**Servo motor for large machine axes**

**Who needs it**
- Builders of presses, feeders and handling machines. Their axes start and stop all day through a belt, pinion or gearbox.
- They need a closed brushless servo motor with built-in position feedback. The axis is held by other means, so it has no brake. Dust rules out a fan.

**Performance**
- 12.5 kW at 2,000 rpm; 83 N m lasting at standstill; 152.5 N m peak
- Drive: 460 V three-phase, at most 40 A rms lasting and 75 A rms peak
- Rotor inertia: at most 0.02 kg m²
- Cogging: at most 2% of the standstill torque
- Shaft load: 2,150 N radial at the middle of the shaft end, with 775 N axial, for 20,000 hours at 2,000 rpm

**Must fit**
- IEC flange FF265: 230 j6 pilot, four 14.5 mm holes on a 265 mm circle, M12 bolts fitted from the motor's side
- Shaft end 42 k6 x 110 mm, 12 mm key, M16 end thread
- Customers' cables: M40 power plug, 17-contact signal plug, leaving to the front, side or rear
- Drive input: absolute multi-turn, 1,024 sine periods a turn, plus an overheat contact

**Space and mass**
- 550 mm behind the mounting face, with the connectors turned any way
- 260 mm wide; 200 mm above the shaft axis
- 65 kg

**Environment**
- Still air up to 40 °C, bolted to a bare metal machine frame
- IP51

**Making and cost**
- 1,200 a year
- Factory cost: at most 1,500 EUR
- We are a motor works with a machine shop. Tooling must pay back in three years, and we have no labour for hand winding.

The designer's answer:

**What the ratings ask for**

12.5 kW at 2,000 rpm (209 rad/s) is 59.7 N m. The standstill torque of 83 N m sets the copper, and the 152.5 N m peak sets the structure. The radial load acts 55 mm in front of the mounting face and dominates the front bearing. With no fan, all heat leaves through the skin and the flange.

**Slim rotor or fat rotor**

Torque grows with diameter squared times length, inertia with the fourth power. I choose a 112 mm rotor and a 152.4 mm stack. The magnets (1.8 kg at a radius of 52 mm) give 0.0049 kg m², the core with the shaft inside it 0.0090, and the rest about 0.0035: 0.017 in all. A 130 mm rotor of equal torque would be shorter, but its core and magnets would grow by (130/112)² and take the total past 0.02.

**A winding that a machine can make**

A distributed winding has long overlapping end turns that are mostly inserted by hand at this volume, and that labour doesn't exist here. Twelve teeth with one coil each can be needle-wound in place. Eight poles go with them, so the frequency is 133 Hz.

Each coil has 80 turns of 1.5 mm wire, and the four coils of a phase lie in parallel. I estimate 3.6 mWb a tooth. That gives 4.44 x 133 x 80 x 0.0036 = 170 V a phase, or 295 V between lines, which leaves the 460 V drive room. The constant is 3 x 170 / 209 = 2.44 N m per ampere, so 83 N m takes 34 A. A coil then carries 8.5 A, or 4.8 A/mm². I estimate 67 A at peak torque, with saturation.

The 24 coil ends are soldered into a ring-shaped circuit board on the rear insulators, which replaces loose joints between them.

**Steel where the field needs it**

The stator's field alternates, so it takes 300 insulated sheets of 0.5 mm electrical steel. Teeth 18 mm wide carry 1.33 T. The rotor core's field is nearly steady. It gets 50 sheets of 3 mm plain steel, a sixth of the number to stack. But the discs left from the stator's bores could give thin rotor sheets with no more steel, so which is cheaper has to be costed.

The magnets sit on the core's surface. Buried magnets need no wrap, but they need thin bridges, which 3 mm sheet can't give. A magnet of 76 g pulls outward with 173 N at full speed, about 0.12 MPa on its glue. A glass wrap backs this up. The air gap is 0.95 mm. A magnet width of 33 degrees makes the two edges of a pole cog against each other; I expect 0.8 N m.

**Holding a steel stator in an aluminium housing**

An iron housing would match the stack's expansion. But the housing weighs roughly 9 kg in aluminium and would weigh some 23 kg in iron, which takes the motor past 65 kg. Aluminium it is, and the fit has to survive heat.

The stack is bonded in with heat-conducting epoxy cured at 130 °C. On cooling by 110 K the housing shrinks onto it by 11e-6 x 208 x 110 = 0.25 mm. Two dog-point screws in a notch back up the bond. If it failed, they would share 152.5 N m at 102 mm, or 750 N each, which is 31 MPa in their 5.5 mm dogs; even mild steel yields only at some 130 MPa in shear.

The housing is an extruded 6063-T6 profile. Screw ports and hollow lobes come free with the section, and only the bore, faces and holes are machined. A relief along each corner leaves 16.7 mm free round a mounting bolt's axis.

**End pieces at 1,200 a year**

A round FF265 flange would be 300 mm across, too wide. A 235 mm square one has its bolt holes in the corners. The flange, rear end piece and cover are gravity die castings in A356. If a pressure die costs 60,000 EUR more, three years' output of 3,600 carries 17 EUR a piece for it. The castings need draft, even walls and 1 to 1.5 mm of stock on machined faces.

**Shaft and bearings**

The front bearing's centre is 29.5 mm behind the mounting face and the rear one's at 373 mm. The front carries 2,150 x 428 / 343.5 = 2,680 N, the rear 530 N. At worst 775 N pulls the shaft outward and the rear bearing's spring adds 220 N. A 6310 then sees about 3.5 kN against a rating of 62 kN: (62/3.5)³ million turns, or about 46,000 hours.

The front bearing is located both ways by shoulders and retaining rings. The rear 6208 slides against a wave washer of 220 N, because housing and shaft differ by 11e-6 x 343 x 70 = 0.26 mm when 70 K warmer. An O-ring keeps its outer ring from creeping. Both bearings are ordered with high-temperature grease and FKM lips, since I expect about 100 °C at the rear.

The C45 shaft leaves 36.8 mm under the keyway. Taken as a round bar, that sees 16 MPa in torsion at peak. At the keyway's end the radial load adds 2,150 x 0.035 = 75 N m, or 15 MPa in bending. Tripled for the notch, the two combine to 93 MPa; C45 bears some 200 MPa in fatigue.

**Feedback and cables**

The bought encoder is drawn into a taper in the shaft. A thin spring plate stops its body from turning and lets it follow the shaft's growth. Both connectors are bought right-angle types that swivel by 180 degrees and lock with a screw. Grommets in the rear end piece grip the power and thermostat leads, so that turning a connector doesn't pull on solder joints. The earth lead has its own boss. A 150 °C thermostat on a coil feeds the drive's overheat input.

**Assembly and service**

1. Line the slots, set the insulators, wind, and solder the board.
2. Lower the stator into the hot housing from the front, cure, set the screws and pot.
3. Build the rotor, fit it into the flange with its bearing, guide both into the stator, and screw on the flange.
4. Fit the rear end piece with its washer and seals, then the connectors, encoder, cover and key.

Four screws open the cover for an encoder change. The stator can't be taken out, so housing and winding are one spare part.

**Check against the brief**

- 12.5 kW and 83 N m lasting: to be tested. At speed I expect 190 W in copper and about 300 W in iron. The skin of 0.37 m² sheds some 310 W when 70 K over the air (12 W/m²K), so the flange must carry the other 180 W into the frame. At standstill the copper makes 190 x (83/59.7)² = 370 W, up to two thirds of it in one phase. This is the design's main risk: the winding's temperature must be worked out for both cases before release.
- 152.5 N m peak: met in the shaft and stator screws; the peak current is to be tested.
- Drive current: 34 A and 67 A by estimate; to be tested.
- Inertia: met, 0.017 of 0.02 kg m².
- Cogging: about 1% expected; to be tested.
- Shaft load: fatigue life met, 46,000 hours against 20,000; grease life at temperature to be worked out from the maker's chart, then tested.
- Flange, shaft end, plugs and drive signals: met, made or bought to the stated sizes.
- Cable directions: met; each connector turns outward on its own side.
- Length: met, within 550 mm. The body ends at 458 mm and a connector turned rearward at 496 mm.
- Width and height: met, 235 mm of 260, and 179.5 mm of 200 above the axis.
- Mass: 57 kg by estimate; to be weighed.
- IP51: to be tested. The joints have O-rings, but at the shaft only the bearing's own lips seal.
- Cost: not costed. Gravity dies and the extrusion serve it, but the sum is due before release.
- Tooling payback: not costed; it needs the tools' prices first. No hand winding: met.

One more trade-off, and an open point. About 78 mm of housing between board and rear hub is empty; it costs length and about 3 kg with the shaft inside it, and gives about 0.07 m² of skin and room for the leads to bend. The front bearing's seat grips by 0.03 mm cold, but 75 K warmer the aluminium outgrows the ring by 0.09 mm. The shaft load stands still against that ring, so any creep is slow, but wear of the seat stays open: the flange needs an O-ring there like the rear one's, which isn't in the model yet.

design.py (build123d, millimetres) builds the pieces and their assembly, and ends with product, the parts list, where each made piece names the folder of its shop programs. Its other words: bodies: what moves as one, the first standing still; joins: how the copies of a body hold; joints: a tree, each at 0 in the pose drawn; holds_by: the pair that keeps a setting, or hand, or load; flexible: thin and springy; stops: copies that meet at the end of a range; cables: drawn only; order: each copy with the way it comes from, and how far; show: about six seconds of the product at work; stands: false if it is held, hung or bolted down; mounted: what a wall, door or bench holds; part_of: the larger machine; yearly: how many are made in a year; spec: the ratings, loads, sizes and flows of such a product; drives: what moves each axis; tools: tool points with their payload. Part 1 of 2:

FILE: design.py
"""Brushless servo motor, 460 V, 12.5 kW at 2,000 rpm, flange FF265, multi-turn encoder, no brake.

Round pieces have the motor's axis as z, counted rearward from the mounting face, and y up.
"""
from functools import cache
from math import atan2, cos, hypot, pi, radians, sin, sqrt, tan

from build123d import *


# ---- Stations behind the mounting face
FLANGE_T = 20.3
HOUSING_END = 376
PLATE_END = 390                 # lobed plate of the rear end piece
REAR_END = 447
COVER_END = 453
STACK_START, STACK_L = 100, 152.4
STACK_END = STACK_START + STACK_L

# ---- Mounting flange: IEC 60072-1 FF265
FLANGE_W = 235
AXIS_Z = FLANGE_W / 2
EAR_R = 22
PILOT_D, PILOT_H = 230, 3.86
BOLT_CIRCLE, BOLT_HOLE = 265, 14.5
HUB_R, HUB_MOUTH_D, HUB_MOUTH_Z = 68, 118, 2
POCKET_R, POCKET_FLOOR, POCKET_DRAFT = 103, 14, 4
RIB_W, EJECTOR_R = 20, 7
RECESS_R, RECESS_FLARE, RECESS_FLOOR = 10, 14, 12
FRONT_WEB, FRONT_HUB_END, FRONT_SHOULDER_D = 23, 50, 97
STOCK, DRAFT, LEAD_IN = 1.5, 2, 0.5

# ---- Housing
HALF_W, SIDE_X, BARREL_R = 115, 113.5, 114.5
LOBE_U, LOBE_V, LOBE_R = 68, 106, 9       # a screw lobe: along its side, out from the axis, radius
CREASE_Y, FLANK_Y = 30, 37
PORT_D, PORT_THREAD = 6.8, 21             # M8 screw ports
VOID_WALL = 5.5
RAW_BORE, STATOR_D, MOUTH_D = 202, 208, 209
SHOULDER_D, SHOULDER_L = 204, 8           # caught between the stack and the potting
SPIGOT_L, SPIGOT_PLAY, SPIGOT_INNER_R = 10, 0.1, 96  # fit H7/f8
CORD, GROOVE_W, GROOVE_DEPTH, GROOVE_FROM = 2.5, 3.3, 2, 3  # O-rings
DOWEL_D, DOWEL_L, DOWEL_AT, DOWEL_HOLE, DOWEL_SLIP_D = 4, 12, (0, -110), 8, 4.3
# Two dog-point screws in a notch clock the stator and back up its bond against the torque
STATOR_SCREW_ZS, STATOR_SCREW_L, DOG_D, DOG_L = (STACK_START + 38, STACK_END - 38), 14, 5.5, 4
NOTCH_W, NOTCH_FLOOR, NOTCH_R = 5.8, 100.5, 0.5
TIE_SPOTS = [(sx * u, sy * v) for u, v in ((LOBE_U, LOBE_V), (LOBE_V, LOBE_U)) for sx in (1, -1) for sy in (1, -1)]
TIE_HOLE, TIE_SINK_D, TIE_SEAT = 9, 14, 383

# ---- Bearings: bore, outside, width, inner shoulder, outer shoulder, ball, balls
FRONT_BEARING = (50, 110, 27, 68.8, 92, 19, 8)    # 6310-2RS
REAR_BEARING = (40, 80, 18, 52.6, 68, 12, 9)      # 6208-2RS
FRONT_BEARING_Z, REAR_BEARING_Z = 16, 364
FRONT_SEAT_D, REAR_SEAT_D = FRONT_BEARING[1] - 0.03, REAR_BEARING[1] + 0.03     # N7 grips, G7 slides
FRONT_BEARING_END = FRONT_BEARING_Z + FRONT_BEARING[2]
REAR_BEARING_END = REAR_BEARING_Z + REAR_BEARING[2]
BORE_RING_T, BORE_RING_D, SHAFT_RING_T, SHAFT_RING_D, RING_PLAY = 2.5, 113, 2, 47, 0.15  # snap ring SB 110, circlip DIN 471
WAVE_BORE, WAVE_D, WAVE_T, WAVE_GAP = 69.5, 79, 0.8, 3.6
CREEP_RING_Z = 371                                # an O-ring keeps the sliding ring from creeping round

# ---- Shaft: IEC 60072-1 end, 42 k6 x 110, DIN 6885 key, M16 end thread
SHAFT_D, SHAFT_L, K6 = 42, 110, 0.01
LAND_D, LAND_END = 45, 8
COLLAR_D, CORE_SEAT_D, TAIL_D, NOSE_D, SHAFT_END = 62, 55, 48, 36, 390
KEY_W, KEY_H, KEY_L, KEYWAY_DEPTH, KEY_FIT = 12, 8, 90, 5.2, 0.04     # the keyway is P9
END_THREAD, END_THREAD_L, END_DRILL_L = 16, 36, 45
TAB_W, TAB_DEPTH = 8, 3                           # keyway of the rotor sheets
TAPER_D, TAPER_L, TAPER = 9.25, 12, 0.1           # the encoder's 1:10 cone
CENTRE_THREAD_L, CENTRE_DRILL_L = 23, 28          # M5, from the shaft's rear end

# ---- Rear end piece and cover
# Half outlines from the top round to the bottom, at the plate and at the rear face
BODY_FRONT = [(60, 118.5), (60, 103.5), (103, 60.5), (115, 56), (115, -56), (103, -60.5), (60.5, -103), (56, -115)]
BODY_REAR = [(58.5, 117), (58.5, 103), (102.5, 59), (113.5, 49), (113.5, -49), (102.5, -59), (59, -102.5), (49, -113.5)]
BODY_CORNER_R, PAD_Y = 3, 116
REAR_WEB, REAR_HUB_R, REAR_HUB_START, REAR_HUB_END, REAR_HOLE_D = 382, 53, 354, 396, 68
ROOM_R, LIP_D = 98, 204
WINDOW_D, WINDOW_Y, GROMMET_LIP = 25, 70, 1.5
PHASE_LEAD_D, PHASE_LEADS = 4.8, [(6, -1), (0, 6), (-6, -1)]    # places in their window
SENSOR_LEAD_D, SENSOR_LEADS = 1.4, [(1, 0), (-1, 0)]
EARTH_AT, EARTH_BOSS_D, EARTH_Z, LUG_L = (-70, 30), 16, 404, 21
COVER_SPOTS = [(sx * 106, sy * 40) for sx in (1, -1) for sy in (1, -1)]
CROWN_R, CROWN_H, COVER_WALL, COVER_SINK_D = 84, 4, 7, 9
SPRUE_PAD_D, SPRUE_PAD_H = 28, 1

# ---- Connectors: z up from the pad, the nose toward -y
PLUG_X, PLUG_Z, PLUG_HOLE = 35, 422, 25
BASE_W, BASE_H, BASE_SCREW, BASE_SEAT = 46, 13, 17, 5
COLLAR_R, COLLAR_H, LOCK_Z, LOCK_ANGLE, SWIVEL = 22, 22, 17, -65, 180
SWIVEL_D, SWIVEL_FLOOR, LOCK_FLOOR_R = 32, 6, 14
COLUMN_R, ELBOW_R, ELBOW_Z, ELBOW_REACH = 20, 19.5, 43.5, 38
PLUG_L = 93.6
NOSE_TIP = PLUG_L - COLUMN_R
NOSE_SEAT_D, PIN_ROOT = 30, 40
POWER_D, FEEDBACK_D = 40, 36
BASE_SEAL_D = 30

# ---- Stator: 12 teeth, 80 turns a tooth, four coils a phase in parallel, star
SHEET, SHEETS = 0.5, 300        # electrical steel, insulated on both faces
SHEET_PITCH = (STACK_L - SHEET) / (SHEETS - 1)      # with the bonding varnish between them
TEETH, BORE_D, TOOTH_W, YOKE_X, NECK_X, TIP_W, TIP_X = 12, 114, 18, 90, 61.5, 25, 58.5
BOND_PLAY, SLOT_R = 0.08, 0.8
PEG_X, PEG_Y, PEG_D, PEG_L = 97, 12, 3, 4
LINER_T, LINER_OUT, LINER_R, LINER_LIP = 0.35, 2.5, 0.6, 3.8
TIP_SLOPE = atan2((TIP_W - TOOTH_W) / 2, NECK_X - TIP_X)
SADDLE_H, SADDLE_R, WALL, OUTER_WALL_H, OUTER_WALL_W, INNER_WALL_H = 7, 4, 2, 22, 38, 14
POST_X, POST_D, POST_HOLE, POST_DEPTH, FOOT_L, ROOT_R = 95.5, 6.4, 2.5, 9, 9, 0.4
COIL_FROM, COIL_STEP, COIL_BUILDS = 62, 6.9, (5, 6.5, 8.6, 10)
WIRE_D, LEAD_XS = 1.5, (65.5, 86)
BOARD_Z, BOARD_T, BOARD_D, BOARD_BORE = STACK_END + OUTER_WALL_H, 2, 201, 118
BOARD_SCREWS, BOARD_SCREW_HOLE, LEAD_HOLE = 6, 3.6, 1.9
PHASE_ANGLES, PHASE_R, PHASE_HOLE = (75, 105, 135), 76, 3.6
SENSOR_ANGLE, SENSOR_X, SENSOR_Y, SENSOR_HOLE = 30, 79.2, 10, 5
POTTING_H = 19                  # the resin also fills the crevices round each tooth

# ---- Rotor: 8 poles of 3 magnets
POLES, MAGNET_ROWS, CORE_D, MAGNET_T, MAGNET_L, GLUE, WRAP_T = 8, 3, 97, 6.7, 50.4, 0.05, 0.8
MAGNET_ARC = 33                 # the two edges of a pole cog against each other at the slots
CORE_SHEET, CORE_SHEETS = 3, 50     # the core's field is steady, so its sheets are thick and of plain steel
CORE_PITCH = (STACK_L - CORE_SHEET) / (CORE_SHEETS - 1)
POLE_RIB_W, POLE_RIB_H, LIGHT_HOLE, LIGHT_R = 9.6, 1.5, 12, 38
CORE_FIT, BALANCE_D, BALANCE_T = 0.06, 110, 7
PUTTY_R, PUTTY_D, PUTTY_HOLES = 41, 10, 12
ROTOR_RING_Z, ROTOR_RING_D = STACK_END + BALANCE_T, 52      # circlip DIN 471; the stack is built to length by a sheet more or less
SEAT_START, SEAT_END = STACK_START - BALANCE_T, ROTOR_RING_Z + 8.5

# ---- Encoder
ENCODER_D, ENCODER_L, ENCODER_BORE, ENCODER_SCREW_R, ENCODER_SEAT = 50, 34, 16, 19, 420
SPRING_T, SPRING_D, SPRING_BORE, SPRING_EAR, SPRING_EAR_W = 0.5, 66, 20, 46, 12
SPRING_SLOT_R, SPRING_SLOT_W, SPRING_SLOT_ARC = 28, 6.4, 150
ENCODER_Z = REAR_HUB_END + SPRING_T
SOCKET_Y, SOCKET_W, SOCKET_H, SOCKET_DEPTH, PLUG_OUT = 16, 14, 7, 6, 2

LOW = (Align.CENTER, Align.CENTER, Align.MIN)


def polar(r, angle):
    return r * cos(radians(angle)), r * sin(radians(angle))


def level(z):
    return Plane.XY.offset(z)


def section(points, rounded=(), radius=0):
    """A half section (r, z) to revolve; the corners listed in rounded get the radius."""
    with BuildSketch(Plane.XZ) as sketch:
        with BuildLine():
            Polyline(*points, close=True)
        make_face()
        if rounded:
            fillet([sketch.vertices().sort_by_distance((*points[k], 0))[0] for k in rounded], radius)
    return sketch.sketch


def drilled(d, z0, z1, point=True):
    """The room of a drill that goes from z0 to z1 at its full diameter."""
    tip = z1 + point * (1 if z1 > z0 else -1) * d / 2 * tan(radians(20))
    with BuildPart() as hole:
        revolve(section([(0, z0), (d / 2, z0), (d / 2, z1), (0, tip)]), Axis.Z)
    return hole.part


def tapped(d, core, z0, thread, depth):
    """A blind tapped hole from z0; thread and depth are negative where it points to -z."""
    return drilled(d, z0, z0 + thread, False) + drilled(core, z0, z0 + depth)


def spigot(face, way, d=MOUTH_D):
    """Outline of a spigot with its O-ring groove, from the face that it stands on to its tip."""
    r, floor = (d - SPIGOT_PLAY) / 2, d / 2 - GROOVE_DEPTH
    steps = [(r, 0), (r, GROOVE_FROM), (floor, GROOVE_FROM), (floor, GROOVE_FROM + GROOVE_W), (r, GROOVE_FROM + GROOVE_W),
             (r, SPIGOT_L - 1), (r - LEAD_IN, SPIGOT_L)]
    return [(x, face + way * z) for x, z in steps]


# =========================================================================== front flange
def flange_bore():
    """Outline of the hub's bore, from the front to the rear."""
    seat, shoulder, groove = FRONT_SEAT_D / 2, FRONT_SHOULDER_D / 2, FRONT_BEARING_Z - BORE_RING_T - RING_PLAY
    return [(HUB_MOUTH_D / 2 + LEAD_IN, -PILOT_H), (HUB_MOUTH_D / 2, LEAD_IN - PILOT_H), (HUB_MOUTH_D / 2, HUB_MOUTH_Z),
            (seat + 1, HUB_MOUTH_Z), (seat, HUB_MOUTH_Z + 1), (seat, groove), (BORE_RING_D / 2, groove),
            (BORE_RING_D / 2, FRONT_BEARING_Z), (seat, FRONT_BEARING_Z), (seat, FRONT_BEARING_END),
            (shoulder, FRONT_BEARING_END), (shoulder, FRONT_HUB_END)]


@cache
def flange_casting():
    front, back = -PILOT_H - STOCK, FLANGE_T + STOCK
    seat, shoulder, rim = FRONT_BEARING[1] / 2 - STOCK, FRONT_SHOULDER_D / 2 - STOCK, MOUTH_D / 2 + STOCK
    ejector = Vector(POCKET_R - EJECTOR_R + 1, -RIB_W / 2).rotate(Axis.Z, 45)
    with BuildPart() as pocket:
        with BuildSketch(level(front)) as sector:
            Circle(POCKET_R)
            Circle(HUB_R, mode=Mode.SUBTRACT)
            with Locations((RIB_W / sqrt(2), 0)):
                Rectangle(FLANGE_W, FLANGE_W, rotation=-45, align=Align.MIN, mode=Mode.INTERSECT)
            with Locations((ejector.X, ejector.Y), (ejector.X, -ejector.Y)):    # ejector pads
                Circle(EJECTOR_R, mode=Mode.SUBTRACT)
            fillet(sector.vertices(), 3.2)
        extrude(amount=POCKET_FLOOR - front)
        draft(pocket.faces().filter_by(Axis.Z, reverse=True), level(front), POCKET_DRAFT)
        fillet(pocket.edges().group_by(Axis.Z)[-1], 1.5)
    with BuildPart() as recess:     # for a screw's head, open toward the side, where it rounds the ear
        with BuildSketch(level(RECESS_FLOOR)):
            with BuildLine():
                nose = CenterArc((LOBE_V, LOBE_U), RECESS_R, 90, 135)
                flare = CenterArc((LOBE_V, LOBE_U + RECESS_R + RECESS_FLARE), RECESS_FLARE, -90, 80)
                out = nose @ 1 + Vector(3, -3) * RECESS_R
                Polyline(nose @ 1, out, (out.X, (flare @ 1).Y), flare @ 1)
            make_face()
        extrude(amount=front - 1 - RECESS_FLOOR)
        draft(recess.faces().filter_by(Axis.Z, reverse=True), level(RECESS_FLOOR), DRAFT)
        fillet(recess.edges().group_by(Axis.Z)[-1], 1.5)
    with BuildPart() as casting:
        with BuildSketch(level(back)) as plate:
            Rectangle(FLANGE_W, FLANGE_W)
            fillet(plate.vertices(), EAR_R)
        extrude(amount=-back - STOCK, taper=DRAFT)
        revolve(section([(0, front), (PILOT_D / 2 + 1, front), (PILOT_D / 2 + 1.2, -STOCK), (0, -STOCK)]), Axis.Z)
        revolve(section([(0, FLANGE_T), (rim + 5, FLANGE_T), (rim + 5, back), (rim + 0.4, back), (rim, back + SPIGOT_L), (SPIGOT_INNER_R, back + SPIGOT_L),
                         (SPIGOT_INNER_R - 1, FRONT_WEB), (HUB_R, FRONT_WEB), (HUB_R - 2, FRONT_HUB_END + STOCK), (0, FRONT_HUB_END + STOCK)],
                        (3, 6, 7), 3), Axis.Z)
        revolve(section([(0, front), (seat + 0.5, front), (seat - 1, FRONT_BEARING_END - STOCK), (shoulder - 0.4, FRONT_BEARING_END - STOCK),
                         (shoulder, FRONT_HUB_END + STOCK), (0, FRONT_HUB_END + STOCK)], (2,), 2), Axis.Z, mode=Mode.SUBTRACT)
        with PolarLocations(0, 4):
            add(pocket.part, mode=Mode.SUBTRACT)
            add(recess.part, mode=Mode.SUBTRACT)
            add(recess.part.mirror(Plane.XZ), mode=Mode.SUBTRACT)
    return casting.part


def make_front_flange():
    pilot, far = PILOT_D / 2, FLANGE_W
    with BuildPart() as flange:
        add(flange_casting())
        revolve(section([(pilot - LEAD_IN, -PILOT_H), (pilot, LEAD_IN - PILOT_H), (pilot, 0), (far, 0), (far, FLANGE_T), *spigot(FLANGE_T, 1),
                         (HUB_R + 10, FLANGE_T + SPIGOT_L), (HUB_R + 10, FRONT_HUB_END), *flange_bore()[::-1]]), Axis.Z, mode=Mode.INTERSECT)
        with PolarLocations(BOLT_CIRCLE / 2, 4, 45):
            Cylinder(BOLT_HOLE / 2, FLANGE_T, align=LOW, mode=Mode.SUBTRACT)
        with Locations(*TIE_SPOTS):
            Cylinder(TIE_HOLE / 2, FLANGE_T, align=LOW, mode=Mode.SUBTRACT)
        with Locations(DOWEL_AT):
            add(drilled(DOWEL_SLIP_D, FLANGE_T, FLANGE_T - DOWEL_HOLE), mode=Mode.SUBTRACT)
    return flange.part


# =========================================================================== housing
@cache
def housing_outline():
    """Flat top and bottom, the barrel between two lobes on each side, a relief along each corner."""
    arm = LOBE_U + LOBE_R
    with BuildSketch() as outline:
        Rectangle(2 * LOBE_U, 2 * HALF_W)
        Rectangle(2 * arm, 2 * LOBE_V)
        Rectangle(2 * LOBE_V, 2 * arm)
        Rectangle(2 * SIDE_X, 2 * LOBE_U)
        crease = sqrt(BARREL_R ** 2 - CREASE_Y ** 2)
        with PolarLocations(0, 2):
            Polygon((crease, CREASE_Y), (crease, -CREASE_Y), (SIDE_X, -FLANK_Y), (HALF_W, -FLANK_Y), (HALF_W, FLANK_Y), (SIDE_X, FLANK_Y),
                    align=None, mode=Mode.SUBTRACT)
        Circle(BARREL_R)
        with Locations(*TIE_SPOTS):
            Circle(LOBE_R)
        fillet([v for v in outline.vertices() if abs(hypot(v.X, v.Y) - BARREL_R) < 0.01 and abs(v.Y) > FLANK_Y], 4)
    return outline.sketch


@cache
def housing_section():
    with BuildSketch() as voids:       # even out the walls in the lobes
        Rectangle(2 * (LOBE_U + LOBE_R - VOID_WALL), 2 * (HALF_W - VOID_WALL))
        Rectangle(2 * (SIDE_X - VOID_WALL), 2 * (LOBE_U + LOBE_R - VOID_WALL))
        Circle(MOUTH_D / 2 + VOID_WALL, mode=Mode.SUBTRACT)
        with Locations(*TIE_SPOTS):
            Circle(LOBE_R, mode=Mode.SUBTRACT)
        fillet(voids.vertices(), 1.5)
    with BuildSketch() as profile:
        add(housing_outline())
        add(voids.sketch, mode=Mode.SUBTRACT)
        Circle(RAW_BORE / 2, mode=Mode.SUBTRACT)
        with Locations(*TIE_SPOTS):
            Circle(PORT_D / 2, mode=Mode.SUBTRACT)
    return profile.sketch


def housing_bore():
    """Outlines of the bore from the front (mouth, stator seat) and from the rear (mouth, shoulder)."""
    mouth, seat, raw, shoulder, deep = MOUTH_D / 2, STATOR_D / 2, RAW_BORE / 2, SHOULDER_D / 2, STACK_END + SHOULDER_L
    return ([(mouth + 0.6, FLANGE_T), (mouth, FLANGE_T + 1.5), (mouth, STACK_START - 3), (seat, STACK_START - 1), (seat, STACK_END), (raw, STACK_END)],
            [(mouth + 0.6, HOUSING_END), (mouth, HOUSING_END - 1.5), (mouth, deep), (shoulder, deep), (shoulder, STACK_END - 1)])


def make_housing():
    front, rear = housing_bore()
    with BuildPart() as housing:
        extrude(level(FLANGE_T) * housing_section(), amount=HOUSING_END - FLANGE_T)
        revolve(section([(0, FLANGE_T), *front, (0, STACK_END)]), Axis.Z, mode=Mode.SUBTRACT)
        revolve(section([(0, HOUSING_END), *rear, (0, rear[-1][1])]), Axis.Z, mode=Mode.SUBTRACT)
        for face, way in ((FLANGE_T, 1), (HOUSING_END, -1)):
            with Locations(*TIE_SPOTS):
                add(drilled(8, face, face + way * PORT_THREAD, False), mode=Mode.SUBTRACT)
            with Locations(DOWEL_AT):
                add(drilled(DOWEL_D, face, face + way * DOWEL_HOLE), mode=Mode.SUBTRACT)
        with Locations(*[Location((0, -HALF_W, z), (-90, 0, 0)) for z in STATOR_SCREW_ZS]):
            add(drilled(8, 0, STATOR_SCREW_L, False), mode=Mode.SUBTRACT)
    return housing.part


# =========================================================================== rear end piece and cover
def body_outline(half, z):
    with BuildSketch(level(z)) as outline:
        Polygon(*half[::-1], *[(-x, y) for x, y in half], align=None)
        fillet(outline.vertices(), BODY_CORNER_R)
    return outline.sketch


def rear_bore():
    """Outline of the rear hub's bore, from the front; the bearing slides in it."""
    seat, floor = REAR_SEAT_D / 2, REAR_BEARING_END + WAVE_GAP
    groove = [(seat, CREEP_RING_Z), (seat + GROOVE_DEPTH, CREEP_RING_Z), (seat + GROOVE_DEPTH, CREEP_RING_Z + GROOVE_W), (seat, CREEP_RING_Z + GROOVE_W)]
    return [(seat + 1, REAR_HUB_START), (seat, REAR_HUB_START + 1), *groove, (seat, floor), (REAR_HOLE_D / 2, floor), (REAR_HOLE_D / 2, REAR_HUB_END)]


def cover_seat():
    return [(LIP_D / 2 + 0.6, REAR_END), (LIP_D / 2, REAR_END - 1.5), (LIP_D / 2, REAR_END - SPIGOT_L - 1)]


@cache
def rear_casting():
    face, tip, end, rim = HOUSING_END - STOCK, HOUSING_END - SPIGOT_L - STOCK, REAR_END + STOCK, MOUTH_D / 2 + STOCK
    seat, hole, floor = REAR_BEARING[1] / 2 - STOCK, REAR_HOLE_D / 2 - STOCK, REAR_BEARING_END + WAVE_GAP - STOCK
    with BuildPart() as casting:
        loft([body_outline(BODY_FRONT, PLATE_END), body_outline(BODY_REAR, end)], ruled=True)
        extrude(level(PLATE_END) * housing_outline(), amount=face - PLATE_END, taper=DRAFT)
        revolve(section([(0, HOUSING_END), (rim + 3, HOUSING_END), (rim + 3, face), (rim + 0.4, face), (rim, tip), (0, tip)], (3,), 2), Axis.Z)
        revolve(section([(0, tip), (SPIGOT_INNER_R, tip), (SPIGOT_INNER_R - 1, REAR_WEB), (0, REAR_WEB)], (2,), 4), Axis.Z, mode=Mode.SUBTRACT)
        revolve(section([(0, PLATE_END), (ROOM_R, PLATE_END), (ROOM_R + 2, end), (0, end)], (1,), 4), Axis.Z, mode=Mode.SUBTRACT)
        revolve(section([(0, REAR_HUB_START - STOCK), (REAR_HUB_R - 1, REAR_HUB_START - STOCK), (REAR_HUB_R, REAR_WEB), (REAR_HUB_R + 6, REAR_WEB),
                         (REAR_HUB_R + 6, PLATE_END), (REAR_HUB_R + 0.5, PLATE_END), (REAR_HUB_R, REAR_HUB_END + STOCK), (0, REAR_HUB_END + STOCK)],
                        (2, 5), 3), Axis.Z)
        revolve(section([(0, REAR_HUB_START - STOCK), (seat + 0.4, REAR_HUB_START - STOCK), (seat - 0.7, floor), (hole - 0.3, floor),
                         (hole + 0.3, REAR_HUB_END + STOCK), (0, REAR_HUB_END + STOCK)], (2,), 2), Axis.Z, mode=Mode.SUBTRACT)
        with Locations((*EARTH_AT, PLATE_END)):
            Cone(EARTH_BOSS_D / 2 + 1, EARTH_BOSS_D / 2, EARTH_Z + STOCK - PLATE_END, align=LOW)
    return casting.part


def base_spots():
    """The connectors' screws: (x, z) on the pad."""
    return [(side * PLUG_X + dx, PLUG_Z + dz) for side in (1, -1) for dx in (BASE_SCREW, -BASE_SCREW) for dz in (BASE_SCREW, -BASE_SCREW)]


def make_rear_end_piece():
    far, inside = FLANGE_W, REAR_HUB_R + 6
    with BuildPart() as rear:
        add(rear_casting())
        revolve(section([(far, HOUSING_END), *spigot(HOUSING_END, -1), (inside, HOUSING_END - SPIGOT_L), (inside, REAR_HUB_START), *rear_bore(),
                         (inside, REAR_HUB_END), (inside, cover_seat()[-1][1]), *cover_seat()[::-1], (far, REAR_END)]), Axis.Z, mode=Mode.INTERSECT)
        with Locations((0, PAD_Y, PLATE_END)):
            Box(FLANGE_W, 10, REAR_END - PLATE_END, align=(Align.CENTER, Align.MIN, Align.MIN), mode=Mode.SUBTRACT)
        with Locations(*TIE_SPOTS):
            add(drilled(TIE_HOLE, HOUSING_END, TIE_SEAT, False), mode=Mode.SUBTRACT)
            add(drilled(TIE_SINK_D, TIE_SEAT, PLATE_END, False), mode=Mode.SUBTRACT)
        with Locations(DOWEL_AT):
            add(drilled(DOWEL_SLIP_D, HOUSING_END, HOUSING_END + DOWEL_HOLE), mode=Mode.SUBTRACT)
        with Locations((PLUG_X, WINDOW_Y), (-PLUG_X, WINDOW_Y)):
            add(drilled(WINDOW_D, REAR_WEB, PLATE_END, False), mode=Mode.SUBTRACT)
        with Locations(*COVER_SPOTS):
            add(tapped(4, 3.3, REAR_END, -9, -12), mode=Mode.SUBTRACT)
        with Locations((SPRING_EAR, 0), (-SPRING_EAR, 0)):
            add(tapped(4, 3.3, REAR_HUB_END, -9, -12), mode=Mode.SUBTRACT)
        with Locations(EARTH_AT):
            add(drilled(EARTH_BOSS_D + 2, EARTH_Z, EARTH_Z + STOCK, False), mode=Mode.SUBTRACT)
            add(tapped(5, 4.2, EARTH_Z, -11, -14), mode=Mode.SUBTRACT)
        with Locations(*[Location((side * PLUG_X, PAD_Y, PLUG_Z), (90, 0, 0)) for side in (1, -1)]):
            add(drilled(PLUG_HOLE, 0, PAD_Y - WINDOW_Y - 10, False), mode=Mode.SUBTRACT)
        with Locations(*[Location((x, PAD_Y, z), (90, 0, 0)) for x, z in base_spots()]):
            add(tapped(4, 3.3, 0, 9, 12), mode=Mode.SUBTRACT)
    return rear.part


@cache
def cover_casting():
    face, tip, lip, crown = REAR_END - 1, REAR_END - SPIGOT_L - 1, LIP_D / 2 + 1, COVER_END + CROWN_H
    with BuildPart() as casting:
        extrude(body_outline([(BODY_REAR[0][0], PAD_Y), *BODY_REAR[1:]], face), amount=COVER_END - face, taper=2 * DRAFT)
        revolve(section([(0, REAR_END), (lip, REAR_END), (lip, COVER_END), (CROWN_R + 2 * CROWN_H, COVER_END), (CROWN_R, crown), (0, crown)], (3, 4), 8), Axis.Z)
        with Locations((0, 0, crown)):
            Cone(SPRUE_PAD_D / 2 + 1, SPRUE_PAD_D / 2, SPRUE_PAD_H, align=LOW)
        revolve(section([(0, REAR_END), (lip + 3, REAR_END), (lip + 3, face), (lip + 0.4, face), (lip, tip), (0, tip)], (3,), 2), Axis.Z)
        revolve(section([(0, tip), (lip - 5.5, tip), (lip - 6, face + 0.2), (CROWN_R + 6, face + 0.2), (CROWN_R - 2, crown - COVER_WALL),
                         (0, crown - COVER_WALL)], (2, 3, 4), 2), Axis.Z, mode=Mode.SUBTRACT)
    return casting.part


def make_rear_cover():
    far, top = FLANGE_W, COVER_END + 2 * CROWN_H
    with BuildPart() as cover:
        add(cover_casting())
        revolve(section([(0, REAR_END - SPIGOT_L), *spigot(REAR_END, -1, LIP_D)[::-1], (far, REAR_END), (far, top), (0, top)]), Axis.Z, mode=Mode.INTERSECT)
        with Locations(*[(x, y, COVER_END) for x, y in COVER_SPOTS]):
            CounterSinkHole(4.5 / 2, COVER_SINK_D / 2, counter_sink_angle=90)
    return cover.part


# =========================================================================== shaft and rotor
def shaft_outline():
    """From the tip to the rear end, with the fits in the sizes."""
    end, land, collar = (SHAFT_D + K6) / 2, LAND_D / 2, COLLAR_D / 2
    front, rear = (FRONT_BEARING[0] + K6) / 2, (REAR_BEARING[0] + K6) / 2
    core, tail, nose, groove = (CORE_SEAT_D + CORE_FIT) / 2, TAIL_D / 2, NOSE_D / 2, FRONT_BEARING_Z - SHAFT_RING_T - RING_PLAY
    ring_end = ROTOR_RING_Z + SHAFT_RING_T + RING_PLAY
    return [(end - 1, -SHAFT_L), (end, 1 - SHAFT_L), (end, 0), (land - LEAD_IN, 0), (land, LEAD_IN), (land, LAND_END),
            (front - 1, LAND_END), (front, LAND_END + 1), (front, groove), (SHAFT_RING_D / 2, groove), (SHAFT_RING_D / 2, FRONT_BEARING_Z),
            (front, FRONT_BEARING_Z), (front, FRONT_BEARING_END), (collar - LEAD_IN, FRONT_BEARING_END), (collar, FRONT_BEARING_END + LEAD_IN),
            (collar, SEAT_START), (core, SEAT_START), (core, ROTOR_RING_Z), (ROTOR_RING_D / 2, ROTOR_RING_Z), (ROTOR_RING_D / 2, ring_end),
            (core, ring_end), (core, SEAT_END - 1.5), (core - LEAD_IN, SEAT_END), (tail, SEAT_END),
            (tail, REAR_BEARING_Z - LEAD_IN), (tail - LEAD_IN, REAR_BEARING_Z), (rear, REAR_BEARING_Z), (rear, REAR_BEARING_END + 1),
            (rear - 1, REAR_BEARING_END + 2), (nose, REAR_BEARING_END + 2), (nose, SHAFT_END - LEAD_IN), (nose - LEAD_IN, SHAFT_END)]


def make_shaft():
    with BuildPart() as shaft:
        revolve(section([(0, -SHAFT_L), *shaft_outline(), (0, SHAFT_END)]), Axis.Z)
        add(tapped(END_THREAD, 14, -SHAFT_L, END_THREAD_L, END_DRILL_L), mode=Mode.SUBTRACT)
        revolve(section([(0, -SHAFT_L), (END_THREAD / 2 + 1, -SHAFT_L), (0, END_THREAD / 2 + 1 - SHAFT_L)]), Axis.Z, mode=Mode.SUBTRACT)
        revolve(section([(0, SHAFT_END), (TAPER_D / 2, SHAFT_END), ((TAPER_D - TAPER * TAPER_L) / 2, SHAFT_END - TAPER_L), (0, SHAFT_END - TAPER_L)]),
                Axis.Z, mode=Mode.SUBTRACT)
        add(tapped(5, 4.2, SHAFT_END, -CENTRE_THREAD_L, -CENTRE_DRILL_L), mode=Mode.SUBTRACT)
        with BuildSketch(Plane.YZ.offset(SHAFT_D / 2 - KEYWAY_DEPTH)):
            with Locations((0, -SHAFT_L)):
                SlotOverall(2 * KEY_L, KEY_W - KEY_FIT, rotation=90)
        extrude(amount=KEY_H, mode=Mode.SUBTRACT)
        with BuildSketch(Plane.YZ.offset(CORE_SEAT_D / 2 - TAB_DEPTH)):
            with Locations((0, SEAT_END)):
                SlotCenterToCenter(2 * (SEAT_END - STACK_START + 1), TAB_W, rotation=90)
        extrude(amount=KEY_H, mode=Mode.SUBTRACT)
    return shaft.part


def make_key():
    """DIN 6885 form AB: x from the square end, z from the keyway's floor."""
    with BuildPart() as key:
        with BuildSketch():
            SlotOverall(2 * KEY_L, KEY_W)
            Rectangle(KEY_L, 2 * KEY_W, align=(Align.MIN, Align.CENTER), mode=Mode.INTERSECT)
        extrude(amount=KEY_H)
    return key.part


@cache
def rotor_outline():
    with BuildSketch() as outline:
        Circle(CORE_D / 2)
        with PolarLocations(CORE_D / 2, POLES, 180 / POLES):    # ribs that place the magnets
            Rectangle(2 * POLE_RIB_H, POLE_RIB_W)
        fillet([v for v in outline.vertices() if hypot(v.X, v.Y) > CORE_D / 2 + 1], 0.5)
    return outline.sketch


@cache
def rotor_bore():
    with BuildSketch() as bore:
        Circle(CORE_SEAT_D / 2)
        with Locations((CORE_SEAT_D / 2, 0)):
            RectangleRounded(2 * (TAB_DEPTH - 0.3), TAB_W - 0.1, 0.5, mode=Mode.SUBTRACT)
    return bore.sketch


def make_rotor_sheet():
    with BuildPart() as sheet:
        with BuildSketch():
            add(rotor_outline())
            add(rotor_bore(), mode=Mode.SUBTRACT)
            with PolarLocations(LIGHT_R, POLES):
                Circle(LIGHT_HOLE / 2, mode=Mode.SUBTRACT)
        extrude(amount=CORE_SHEET)
    return sheet.part


def make_magnet():
    r = CORE_D / 2 + GLUE
    with BuildPart() as magnet:
        revolve(section([(r, 0), (r + MAGNET_T, 0), (r + MAGNET_T, MAGNET_L), (r, MAGNET_L)]).rotate(Axis.Z, -MAGNET_ARC / 2), Axis.Z, MAGNET_ARC)
    return magnet.part


def tube(bore, outside, length):
    with BuildPart() as ring:
        with BuildSketch():
            Circle(outside / 2)
            Circle(bore / 2, mode=Mode.SUBTRACT)
        extrude(amount=length)
    return ring.part


def make_rotor_wrap():
    over = CORE_D + 2 * (GLUE + MAGNET_T)
    return tube(over, over + 2 * WRAP_T, STACK_L)


def balance_outline(bore):
    with BuildSketch() as outline:
        Circle(BALANCE_D / 2)
        Circle(bore / 2, mode=Mode.SUBTRACT)
        with PolarLocations(PUTTY_R, PUTTY_HOLES):      # they take the balancing putty
            Circle(PUTTY_D / 2, mode=Mode.SUBTRACT)
    return outline.sketch


def make_balance_plate():
    """z from the face that lies on the stack."""
    with BuildPart() as plate:
        extrude(balance_outline(CORE_SEAT_D), amount=BALANCE_T)
        chamfer([e for e in plate.edges().filter_by(GeomType.CIRCLE) if abs(e.radius - CORE_SEAT_D / 2) < 0.01], LEAD_IN)
    return plate.part


# =========================================================================== stator
def slot_corners(inset=0):
    """One side of the slot beside the tooth on +x: neck, root, and the slot's middle at the yoke."""
    half, yoke = TOOTH_W / 2 + inset, YOKE_X - inset
    return [(NECK_X + inset * tan(TIP_SLOPE / 2), half), (yoke, half), (yoke, yoke * tan(pi / TEETH))]


def across_slot(points):
    """The same points on the next tooth, in the order that goes on round the slot."""
    c, s = cos(2 * pi / TEETH), sin(2 * pi / TEETH)
    return [(x * c + y * s, x * s - y * c) for x, y in points[::-1]]


def slot_outline():
    side = [(BORE_D / 2 - 3, TIP_W / 2), (TIP_X, TIP_W / 2), *slot_corners()]
    return side + across_slot(side)[1:]


@cache
def stator_window():
    """The bore with its twelve slots."""
    with BuildSketch() as slot:
        Polygon(*slot_outline(), align=None)
        fillet([v for v in slot.vertices() if hypot(v.X, v.Y) > BORE_D / 2], SLOT_R)
    with BuildSketch() as window:
        Circle(BORE_D / 2)
        with PolarLocations(0, TEETH):
            add(slot.sketch)
    return window.sketch


def make_stator_sheet():
    with BuildPart() as sheet:
        with BuildSketch():
            Circle((STATOR_D - BOND_PLAY) / 2)
            add(stator_window(), mode=Mode.SUBTRACT)
            with Locations((0, -NOTCH_FLOOR)):
                RectangleRounded(NOTCH_W, NOTCH_W, NOTCH_R, align=(Align.CENTER, Align.MAX), mode=Mode.SUBTRACT)
            with PolarLocations(0, TEETH):
                with Locations((PEG_X, PEG_Y), (PEG_X, -PEG_Y)):    # stacking pins, then the insulators' pegs
                    Circle(PEG_D / 2 + 0.1, mode=Mode.SUBTRACT)
        extrude(amount=SHEET)
    return sheet.part


def make_slot_liner():
    """Lines the slot, with a lip along the back of each tooth's tip."""
    c, s = cos(TIP_SLOPE), sin(TIP_SLOPE)
    back, face = ([(NECK_X - LINER_LIP * c + t * s, TOOTH_W / 2 + LINER_LIP * s + t * c), *slot_corners(t)] for t in (0, LINER_T))
    with BuildPart() as liner:
        with BuildSketch(level(-LINER_OUT)) as fold:
            Polygon(*back, *across_slot(back)[1:], *(face + across_slot(face)[1:])[::-1], align=None)
            for line, radius in ((back, LINER_R + LINER_T), (face, LINER_R)):
                fillet([fold.vertices().sort_by_distance((*p, 0))[0] for p in (*line[1:], *across_slot(line)[1:-1])], radius)
        extrude(amount=STACK_L + 2 * LINER_OUT)
    return liner.part


@cache
def insulator_body():
    """On the end of the tooth that lies on +x: a saddle between two walls, a foot and a post for the board."""
    with BuildPart() as body:
        with BuildSketch(Plane.YZ.offset(NECK_X - 1)) as saddle:
            Trapezoid(TOOTH_W, SADDLE_H, 89, align=(Align.CENTER, Align.MIN))
            fillet(saddle.vertices().group_by(Axis.Y)[-1], SADDLE_R)
        extrude(amount=YOKE_X - NECK_X + 2)
        for x, width, height in ((NECK_X - WALL / 2, TOOTH_W - 2, INNER_WALL_H), (YOKE_X + WALL / 2, OUTER_WALL_W, OUTER_WALL_H)):
            with BuildSketch():
                with Locations((x, 0)):
                    RectangleRounded(WALL, width, 0.8)
            extrude(amount=height, taper=0.7)
        fillet([e for e in body.edges(Select.NEW) if e.center().Z > 0.5], ROOT_R)
        with BuildSketch():
            with Locations((YOKE_X + 1, 0)):
                RectangleRounded(FOOT_L, OUTER_WALL_W - 4, 0.8, align=(Align.MIN, Align.CENTER))
        extrude(amount=WALL, taper=1)
        with BuildSketch():
            with Locations((POST_X, 0)):
                Circle(POST_D / 2 + 0.2)
        extrude(amount=OUTER_WALL_H, taper=0.7)
        with BuildSketch():
            with Locations((YOKE_X + 1, 0)):
                Rectangle(4, 4.5, align=(Align.MIN, Align.CENTER))
        extrude(amount=OUTER_WALL_H - 0.5, taper=0.7)
        fillet([e for e in body.edges(Select.NEW) if e.length > OUTER_WALL_H / 2], ROOT_R)
    return body.part


def post_hole():
    with BuildPart() as hole:
        with Locations((0, 0, OUTER_WALL_H - POST_DEPTH)):
            Cone(POST_HOLE / 2 - 0.1, POST_HOLE / 2, POST_DEPTH, align=LOW)
    return hole.part


def make_tooth_insulator():
    with BuildPart() as insulator:
        add(insulator_body())
        with BuildSketch():     # the saddle is cored from below
            with Locations(((NECK_X + YOKE_X) / 2, 0)):
                RectangleRounded(YOKE_X - NECK_X, TOOTH_W - 2 * WALL, 2.5)
        extrude(amount=SADDLE_H - WALL, taper=1.5, mode=Mode.SUBTRACT)
        fillet([e for e in insulator.edges() if abs(e.center().Z - (SADDLE_H - WALL)) < 0.01 and e.bounding_box().size.Z < 0.01], 2)
        with Locations((POST_X, 0)):
            add(post_hole(), mode=Mode.SUBTRACT)
            Cone(2, 1.7, OUTER_WALL_H - POST_DEPTH - WALL, align=LOW, mode=Mode.SUBTRACT)
        with Locations(*[Location((PEG_X, y, 0), (180, 0, 0)) for y in (PEG_Y, -PEG_Y)]):
            Cone(PEG_D / 2, PEG_D / 2 - 0.1, PEG_L, align=LOW)
    return insulator.part


@cache
def coil_body():
    """The coil's outer shape: it steps out toward the yoke, where the slot is wider."""
    with BuildPart() as body:
        for k, build in enumerate(COIL_BUILDS):
            with BuildSketch(Plane.YZ.offset(COIL_FROM + k * COIL_STEP)):
                with Locations((0, STACK_L / 2)):
                    RectangleRounded(TOOTH_W + 2 * (LINER_T + build), STACK_L + 2 * (SADDLE_H + build), SADDLE_R + build)
            extrude(amount=COIL_STEP)
        with Locations(*[(x, 0, STACK_L + SADDLE_H + 1) for x in LEAD_XS]):
            Cylinder(WIRE_D / 2, OUTER_WALL_H - SADDLE_H + BOARD_T, align=LOW)
    return body.part


def make_coil():
    with BuildPart() as coil:
        add(coil_body())
        with BuildSketch(Plane.YZ):
            with Locations((0, STACK_L / 2)):
                RectangleRounded(TOOTH_W + 2 * LINER_T, STACK_L + 2 * SADDLE_H, SADDLE_R)
        extrude(amount=YOKE_X, mode=Mode.SUBTRACT)
    return coil.part


def make_thermostat():
    """Lies on the third step of a rear end turn; its leads leave at the top of its long end."""
    foot = SADDLE_H + COIL_BUILDS[2]
    with BuildPart() as thermostat:
        with BuildSketch(level(foot)):
            with Locations((SENSOR_X, SENSOR_Y / 2 - 1)):
                RectangleRounded(6, SENSOR_Y + 8, 2)
        extrude(amount=OUTER_WALL_H - foot - 1.5)
    return thermostat.part


def board_holes():
    """(diameter, x, y) of every hole in the connection board, by kind."""
    sensor = Vector(SENSOR_X, SENSOR_Y).rotate(Axis.Z, SENSOR_ANGLE)
    return {"lead": [(LEAD_HOLE, *polar(x, 360 * k / TEETH)) for k in range(TEETH) for x in LEAD_XS],
            "phase": [(PHASE_HOLE, *polar(PHASE_R, a)) for a in PHASE_ANGLES],
            "screw": [(BOARD_SCREW_HOLE, *polar(POST_X, 360 * k / BOARD_SCREWS)) for k in range(BOARD_SCREWS)],
            "sensor": [(SENSOR_HOLE, sensor.X, sensor.Y)]}


def make_connection_board():
    with BuildPart() as board:
        with BuildSketch():
            Circle(BOARD_D / 2)
            Circle(BOARD_BORE / 2, mode=Mode.SUBTRACT)
            for d, x, y in sum(board_holes().values(), []):
                with Locations((x, y)):
                    Circle(d / 2, mode=Mode.SUBTRACT)
        extrude(amount=BOARD_T)
    return board.part


def make_potting():
    """Epoxy round both end turns and through the slots, poured round a mandrel; it also seals the notch at both ends."""
    mouth, seat, shoulder, step = MOUTH_D / 2, STATOR_D / 2, SHOULDER_D / 2, STACK_L + SHOULDER_L
    middle, through = (Align.MIN, Align.CENTER, Align.CENTER), STACK_L + 2 * OUTER_WALL_H
    with BuildPart() as tooth:      # what a wound tooth takes up
        add(coil_body())
        with Locations((0, 0, STACK_L / 2)):
            for x0, x1, width, length in ((BORE_D / 2 - 3, COIL_FROM, TIP_W, STACK_L + 2 * INNER_WALL_H),
                                          (YOKE_X - 1, YOKE_X + WALL, OUTER_WALL_W, through),
                                          (YOKE_X - 1, YOKE_X + 0.2, 2 * YOKE_X * tan(pi / TEETH) + 1, STACK_L + 2 * LINER_OUT),
                                          (YOKE_X, YOKE_X + FOOT_L + 1, OUTER_WALL_W, STACK_L + 2 * WALL),
                                          (YOKE_X, POST_X + 3.6, POST_D + 0.5, through)):
                with Locations((x0, 0)):
                    Box(x1 - x0, width, length, align=middle)
    with BuildPart() as potting:
        revolve(section([(0, -POTTING_H), (mouth, -POTTING_H), (mouth, -3), (seat, -1), (seat, 0), (0, 0)]), Axis.Z)
        with BuildSketch():
            RegularPolygon(YOKE_X - 0.6, TEETH, major_radius=False, rotation=180 / TEETH)
        extrude(amount=STACK_L)
        revolve(section([(0, STACK_L), (shoulder, STACK_L), (shoulder, step), (mouth, step), (mouth, STACK_L + POTTING_H), (0, STACK_L + POTTING_H)]), Axis.Z)
        Cylinder(BORE_D / 2 + 0.3, 3 * STACK_L, mode=Mode.SUBTRACT)
        with PolarLocations(0, TEETH):
            add(tooth.part, mode=Mode.SUBTRACT)
        add(make_thermostat().moved(Location((0, 0, STACK_L), (0, 0, SENSOR_ANGLE))), mode=Mode.SUBTRACT)
    return potting.part


# =========================================================================== bearings and their rings
def bearing_ring(sizes, outer):
    bore, outside, width, inner_shoulder, outer_shoulder, ball, _ = sizes
    with BuildPart() as ring:
        add(tube(outer_shoulder, outside, width) if outer else tube(bore, inner_shoulder, width))
        edges = ring.edges().filter_by(GeomType.CIRCLE).group_by(SortBy.RADIUS)
        chamfer(edges[-1] if outer else edges[0], 1)
        with Locations((0, 0, width / 2)):
            Torus((bore + outside) / 4, ball / 2 + 0.02, mode=Mode.SUBTRACT)
    return ring.part


def bearing_balls(sizes):
    bore, outside, width, _, _, ball, count = sizes
    pitch = (bore + outside) / 2
    with BuildPart() as balls:
        with Locations((0, 0, width / 2 - 1)):
            add(tube(pitch - 4, pitch + 4, 2))      # cage
        with Locations((0, 0, width / 2)):
            with PolarLocations(pitch / 2, count):
                Sphere(ball / 2)
    return balls.part


def bearing_seal(sizes):
    return tube(sizes[3] + 0.2, sizes[4], 1.5)


def make_bore_ring():
    """Snap ring for a bore, as it sits in its groove."""
    r = BORE_RING_D / 2
    with BuildPart() as ring:
        with BuildSketch():
            Circle(r)
            Circle(r - 5.5, mode=Mode.SUBTRACT)
            with Locations((r, 0)):
                Rectangle(24, 10, mode=Mode.SUBTRACT)
        extrude(amount=BORE_RING_T)
    return ring.part


def shaft_ring(groove_d):
    """DIN 471, as it sits in its groove."""
    r = groove_d / 2
    with BuildPart() as ring:
        with BuildSketch():
            with Locations((-1, 0)):
                Circle(r + 4)
            with PolarLocations(r + 3.7, 2, -11, 44):
                Circle(3.2)
                Circle(1.25, mode=Mode.SUBTRACT)
            Circle(r, mode=Mode.SUBTRACT)
            with Locations((r, 0)):
                Rectangle(16, 4.5, mode=Mode.SUBTRACT)
        extrude(amount=SHAFT_RING_T)
    return ring.part


def make_wave_washer():
    rise = WAVE_GAP + 0.2 - WAVE_T
    rims = [Edge.make_spline([Vector(*polar(r, a), rise * (1 + cos(radians(4 * a))) / 2 - 0.2) for a in range(0, 360, 5)], periodic=True)
            for r in (WAVE_BORE / 2, WAVE_D / 2)]
    with BuildPart() as washer:
        add(Solid.extrude(Face.make_surface_from_curves(*rims), (0, 0, WAVE_T)))
    return washer.part


# =========================================================================== encoder
def make_encoder_body():
    with BuildPart() as body:
        Cylinder(ENCODER_D / 2, ENCODER_L, align=LOW)
        chamfer(body.edges().filter_by(GeomType.CIRCLE).sort_by(Axis.Z)[-1], 1)
        Cylinder(ENCODER_BORE / 2, ENCODER_L, align=LOW, mode=Mode.SUBTRACT)
        with Locations((0, 0, 4)):
            Cylinder(ENCODER_BORE / 2 + 4, 14, align=LOW, mode=Mode.SUBTRACT)
        with Locations((0, ENCODER_SCREW_R), (0, -ENCODER_SCREW_R)):
            Cylinder(1.5, 8, align=LOW, mode=Mode.SUBTRACT)
        with Locations((0, SOCKET_Y, ENCODER_L - SOCKET_DEPTH)):
            add(make_encoder_plug(), mode=Mode.SUBTRACT)
    return body.part


def make_encoder_shaft():
    r, cone = ENCODER_BORE / 2 - 0.05, TAPER_L - 1
    with BuildPart() as shaft:
        revolve(section([(2.75, SHAFT_END - cone), ((TAPER_D - TAPER * cone) / 2, SHAFT_END - cone), ((TAPER_D + TAPER * 3) / 2, SHAFT_END + 3), (r, SHAFT_END + 3),
                         (r, ENCODER_Z + 4.05), (r + 4, ENCODER_Z + 4.05), (r + 4, ENCODER_Z + 17.95), (r, ENCODER_Z + 17.95),
                         (r, ENCODER_SEAT), (2.75, ENCODER_SEAT)]), Axis.Z)
    return shaft.part


def make_encoder_plug():
    with BuildPart() as plug:
        Box(SOCKET_W, SOCKET_H, SOCKET_DEPTH + PLUG_OUT, align=LOW)
        with Locations((3, SOCKET_H / 2)):      # polarising key
            Box(2, 2, SOCKET_DEPTH + PLUG_OUT, align=LOW)
    return plug.part


def make_spring_plate():
    """Sits unstressed, stiff against turning, soft along and across the axis: the narrow outer ring joins the ears to the middle crosswise."""
    with BuildPart() as plate:
        with BuildSketch() as blank:
            Circle(SPRING_D / 2)
            SlotCenterToCenter(2 * SPRING_EAR, SPRING_EAR_W)
            fillet([v for v in blank.vertices() if abs(hypot(v.X, v.Y) - SPRING_D / 2) < 0.01], 3)
            Circle(SPRING_BORE / 2, mode=Mode.SUBTRACT)
            with PolarLocations(0, 2):
                SlotArc(Edge.make_circle(SPRING_SLOT_R, start_angle=-SPRING_SLOT_ARC / 2, end_angle=SPRING_SLOT_ARC / 2), SPRING_SLOT_W, mode=Mode.SUBTRACT)
            with PolarLocations(SPRING_EAR, 2):
                Circle(4.5 / 2, mode=Mode.SUBTRACT)
            with PolarLocations(ENCODER_SCREW_R, 2, 90):
                Circle(3.4 / 2, mode=Mode.SUBTRACT)
        extrude(amount=SPRING_T)
    return plate.part


# =========================================================================== connectors
def radial(r, angle, z):
    """A place on an upright cylinder, with z pointing outward."""
    return Location(Plane((*polar(r, angle), z), x_dir=(0, 0, 1), z_dir=(*polar(1, angle), 0)))


def make_connector_base():
    with BuildPart() as base:
        with BuildSketch():
            RectangleRounded(BASE_W, BASE_W, 6)
        extrude(amount=BASE_H, taper=2)
        chamfer(base.edges().group_by(Axis.Z)[-1], 1.5)
        Cylinder(COLLAR_R, COLLAR_H, align=LOW)
        fillet(base.edges().group_by(Axis.Z)[-1], 1.5)
        add(drilled(PLUG_HOLE - 0.2, 0, -2, False))
        with Locations((0, 0, SWIVEL_FLOOR)):
            Cylinder(SWIVEL_D / 2, COLLAR_H, align=LOW, mode=Mode.SUBTRACT)
        Cylinder(PLUG_HOLE / 2 - 2, 2 * COLLAR_H, mode=Mode.SUBTRACT)
        add(tube(BASE_SEAL_D, BASE_SEAL_D + 2 * GROOVE_W, GROOVE_DEPTH), mode=Mode.SUBTRACT)
        with Locations((0, 0, COLLAR_H)):
            with GridLocations(2 * BASE_SCREW, 2 * BASE_SCREW, 2, 2):
                CounterBoreHole(4.5 / 2, 3.9, COLLAR_H - BASE_SEAT)
        with Locations(radial(LOCK_FLOOR_R, LOCK_ANGLE, LOCK_Z)):
            Cylinder(2.5, 10, align=LOW, mode=Mode.SUBTRACT)
    return base.part

def connector_elbow(way):
    """The locking screw runs in a groove that ends after half a turn; way: 1 turns it toward +x."""
    neck = SWIVEL_D / 2 - 0.05
    with BuildPart() as elbow:
        with Locations((0, 0, COLLAR_H)):
            Cylinder(COLUMN_R, ELBOW_Z, align=LOW)
        with BuildSketch(Plane.XZ):
            with Locations((0, ELBOW_Z)):
                Circle(ELBOW_R)
            Polygon((-ELBOW_R, ELBOW_Z), (-ELBOW_R, 0), (ELBOW_R, 0), (ELBOW_R, ELBOW_Z), align=None)
        extrude(amount=2 * COLUMN_R, both=True, mode=Mode.INTERSECT)
        with BuildSketch(Plane.YZ) as flank:
            Polygon((-2 * COLUMN_R, 0), (COLUMN_R + 0.2, 0), (COLUMN_R + 0.2, ELBOW_Z + ELBOW_R + 0.2), (-2 * COLUMN_R, ELBOW_Z + ELBOW_R + 0.2), align=None)
            fillet(flank.vertices().sort_by_distance((COLUMN_R, ELBOW_Z + ELBOW_R, 0))[0], 4)
        extrude(amount=2 * COLUMN_R, both=True, mode=Mode.INTERSECT)
        with BuildSketch(Plane.XZ):
            with Locations((0, ELBOW_Z)):
                Circle(ELBOW_R)
        extrude(amount=ELBOW_REACH)
        revolve(section([(0, SWIVEL_FLOOR + 0.2), (neck - LEAD_IN, SWIVEL_FLOOR + 0.2), (neck, SWIVEL_FLOOR + 1), (neck, 8.5), (SWIVEL_D / 2 - GROOVE_DEPTH, 8.5),
                         (SWIVEL_D / 2 - GROOVE_DEPTH, 8.5 + GROOVE_W), (neck, 8.5 + GROOVE_W), (neck, COLLAR_H), (0, COLLAR_H)]), Axis.Z)
        revolve(section([(0, 0), (PLUG_HOLE / 2 - 1.5, 0), (PLUG_HOLE / 2 - 1.5, COLLAR_H), (NOSE_SEAT_D / 2 - 1, COLLAR_H + 4),
                         (NOSE_SEAT_D / 2 - 1, ELBOW_Z), (0, ELBOW_Z)]), Axis.Z, mode=Mode.SUBTRACT)
        with BuildSketch(Plane.XZ.offset(-4)):
            with Locations((0, ELBOW_Z)):
                Circle(NOSE_SEAT_D / 2)
        extrude(amount=ELBOW_REACH + 4, mode=Mode.SUBTRACT)
        track = section([(LOCK_FLOOR_R, LOCK_Z - 2.6), (neck + 1, LOCK_Z - 2.6), (neck + 1, LOCK_Z + 2.6), (LOCK_FLOOR_R, LOCK_Z + 2.6)])
        revolve(track.rotate(Axis.Z, LOCK_ANGLE - SWIVEL * (way > 0)), Axis.Z, SWIVEL, mode=Mode.SUBTRACT)
        with Locations(*[radial(LOCK_FLOOR_R, LOCK_ANGLE - way * a, LOCK_Z) for a in (0, SWIVEL)]):
            Cylinder(2.52, 4, align=LOW, mode=Mode.SUBTRACT)
    return elbow.part


def connector_nose(d):
    """Nickel-plated sleeve along z from the swivel's axis: collar, quick-lock flats, coupling thread."""
    r, thread = d / 2, NOSE_TIP - 13
    with BuildPart() as nose:
        revolve(section([(NOSE_SEAT_D / 2 - 2, ELBOW_REACH - 8), (NOSE_SEAT_D / 2, ELBOW_REACH - 8), (NOSE_SEAT_D / 2, ELBOW_REACH), (r - 0.5, ELBOW_REACH),
                         (r - 0.5, ELBOW_REACH + 5), (r - 1.2, ELBOW_REACH + 5.7), (r - 1.2, thread - 2), (r - 2, thread - 2), (r - 2, thread), (r - 0.7, thread),
                         (r, thread + 0.7), (r, NOSE_TIP - 0.7), (r - 0.7, NOSE_TIP), (r - 2, NOSE_TIP), (r - 2, thread + 1),
                         (NOSE_SEAT_D / 2 - 2, thread + 1)]), Axis.Z)
        with Locations((0, 0, ELBOW_REACH + 7)):
            with PolarLocations(r, 6, 30):
                Box(4.6, 8, thread - ELBOW_REACH - 9, align=LOW, mode=Mode.SUBTRACT)
    return nose.part


# Contacts: (diameter, x, y) seen from the mouth
POWER_PINS = [(3.6, *polar(8, a)) for a in (0, 90, 180, 270)]       # W, earth, U, V
SPARE_PINS = [(2, *polar(9.5, a)) for a in (45, 135, 225, 315)]     # +, -, 1, 2: unused without a brake
SIGNAL_PINS = [(1, *polar(10, 360 * k / 11)) for k in range(11)] + [(1, *polar(5, 162 + 360 * k / 5)) for k in range(5)] + [(1, 0, 0)]


def connector_insert(d, pins, sunk):
    """The insulator in the sleeve; its face lies sunk behind the mouth, inside a thin collar."""
    r, step = d / 2 - 2, NOSE_TIP - 12
    with BuildPart() as insert:
        revolve(section([(0, PIN_ROOT + 2), (NOSE_SEAT_D / 2 - 2, PIN_ROOT + 2), (NOSE_SEAT_D / 2 - 2, step), (r, step), (r, NOSE_TIP),
                         (r - 1.2, NOSE_TIP), (r - 1.2, NOSE_TIP - sunk), (0, NOSE_TIP - sunk)]), Axis.Z)
        for pin, x, y in pins:
            with Locations((x, y)):
                Cylinder(pin / 2, NOSE_TIP, align=LOW, mode=Mode.SUBTRACT)
    return insert.part


def contact(d):
    with BuildPart() as pin:
        with Locations((0, 0, PIN_ROOT)):
            Cylinder(d / 2, NOSE_TIP - 1 - PIN_ROOT, align=LOW)
        chamfer(pin.edges().sort_by(Axis.Z)[-1], d / 4)
    return pin.part


def grommet(d, leads):
    """Sits in a window of the rear end piece and grips the leads, so that the swivel doesn't pull on their solder joints."""
    neck, lip = WINDOW_D / 2 + 0.1, WINDOW_D / 2 + GROMMET_LIP
    with BuildPart() as rubber:
        revolve(section([(0, REAR_WEB - 2), (neck, REAR_WEB - 2), (lip, REAR_WEB - 0.3), (neck, REAR_WEB - 0.3), (neck, PLATE_END), (lip, PLATE_END),
                         (lip, PLATE_END + 2), (0, PLATE_END + 2)]), Axis.Z)
        with Locations(*leads):
            Cylinder(d / 2, PLATE_END + 2, align=LOW, mode=Mode.SUBTRACT)
    return rubber.part


def make_earth_lug():
    """Ring lug for 6 mm2, its barrel toward +y."""
    with BuildPart() as lug:
        with BuildSketch():
            Circle(5)
            Rectangle(6, 12, align=(Align.CENTER, Align.MIN))
            Circle(2.65, mode=Mode.SUBTRACT)
        extrude(amount=1)
        with BuildSketch(Plane.XZ.offset(-LUG_L)):
            with Locations((0, 3.2)):
                Circle(3.1)
        extrude(amount=LUG_L - 10)
    return lug.part


# =========================================================================== standard parts
def cap_screw(d, length):
    """ISO 4762."""
    head, key = {3: (5.5, 2.5), 4: (7, 3), 5: (8.5, 4), 8: (13, 6)}[d]
    with BuildPart() as screw:
        revolve(section([(0, -length), (d / 2 - 0.45, -length), (d / 2, 0.45 - length), (d / 2, 0), (head / 2, 0), (head / 2, 0.9 * d),
                         (0.45 * head, d), (0, d)]), Axis.Z)
        with BuildSketch(level(d)):
            RegularPolygon(key / 2, 6, major_radius=False)
        extrude(amount=-0.55 * d, mode=Mode.SUBTRACT)
    return screw.part


def make_cover_screw():
    """ISO 10642 M4 x 12, from the top of its head."""
    with BuildPart() as screw:
        revolve(section([(0, -12), (1.55, -12), (2, -11.55), (2, -2.48), (4.48, 0), (0, 0)]), Axis.Z)
        with BuildSketch():
            RegularPolygon(1.25, 6, major_radius=False)
        extrude(amount=-1.5, mode=Mode.SUBTRACT)
    return screw.part


def make_locking_screw():
    """ISO 4026 M5 x 8."""
    with BuildPart() as screw:
        revolve(section([(0, -8), (1.9, -8), (2.5, -7.4), (2.5, 0), (0, 0)]), Axis.Z)
        with BuildSketch():
            RegularPolygon(1.25, 6, major_radius=False)
        extrude(amount=-2.5, mode=Mode.SUBTRACT)
    return screw.part


def make_stator_screw():
    """ISO 4028 M8 x 14, from its top."""
    neck, tip = DOG_L - STATOR_SCREW_L, -STATOR_SCREW_L
    with BuildPart() as screw:
        revolve(section([(0, tip), (DOG_D / 2 - 0.4, tip), (DOG_D / 2, tip + 0.4), (DOG_D / 2, neck), (4, neck + 1.25), (4, 0), (0, 0)]), Axis.Z)
        with BuildSketch():
            RegularPolygon(2, 6, major_radius=False)
        extrude(amount=-5, mode=Mode.SUBTRACT)
    return screw.part


def make_board_screw():
    """Pan-head screw for plastics, 2.9 x 9.5."""
    with BuildPart() as screw:
        revolve(section([(0, -9.5), (0.3, -9.5), (1.45, -7.2), (1.45, 0), (2.75, 0), (2.75, 1.4), (1.8, 2.4), (0, 2.4)]), Axis.Z)
        with BuildSketch(level(2.4)):
            Rectangle(3, 0.7)
            Rectangle(0.7, 3)
        extrude(amount=-1.3, mode=Mode.SUBTRACT)
    return screw.part


def make_dowel():
    with BuildPart() as dowel:
        Cylinder(DOWEL_D / 2, DOWEL_L, align=LOW)
        chamfer(dowel.edges().filter_by(GeomType.CIRCLE), 0.4)
    return dowel.part
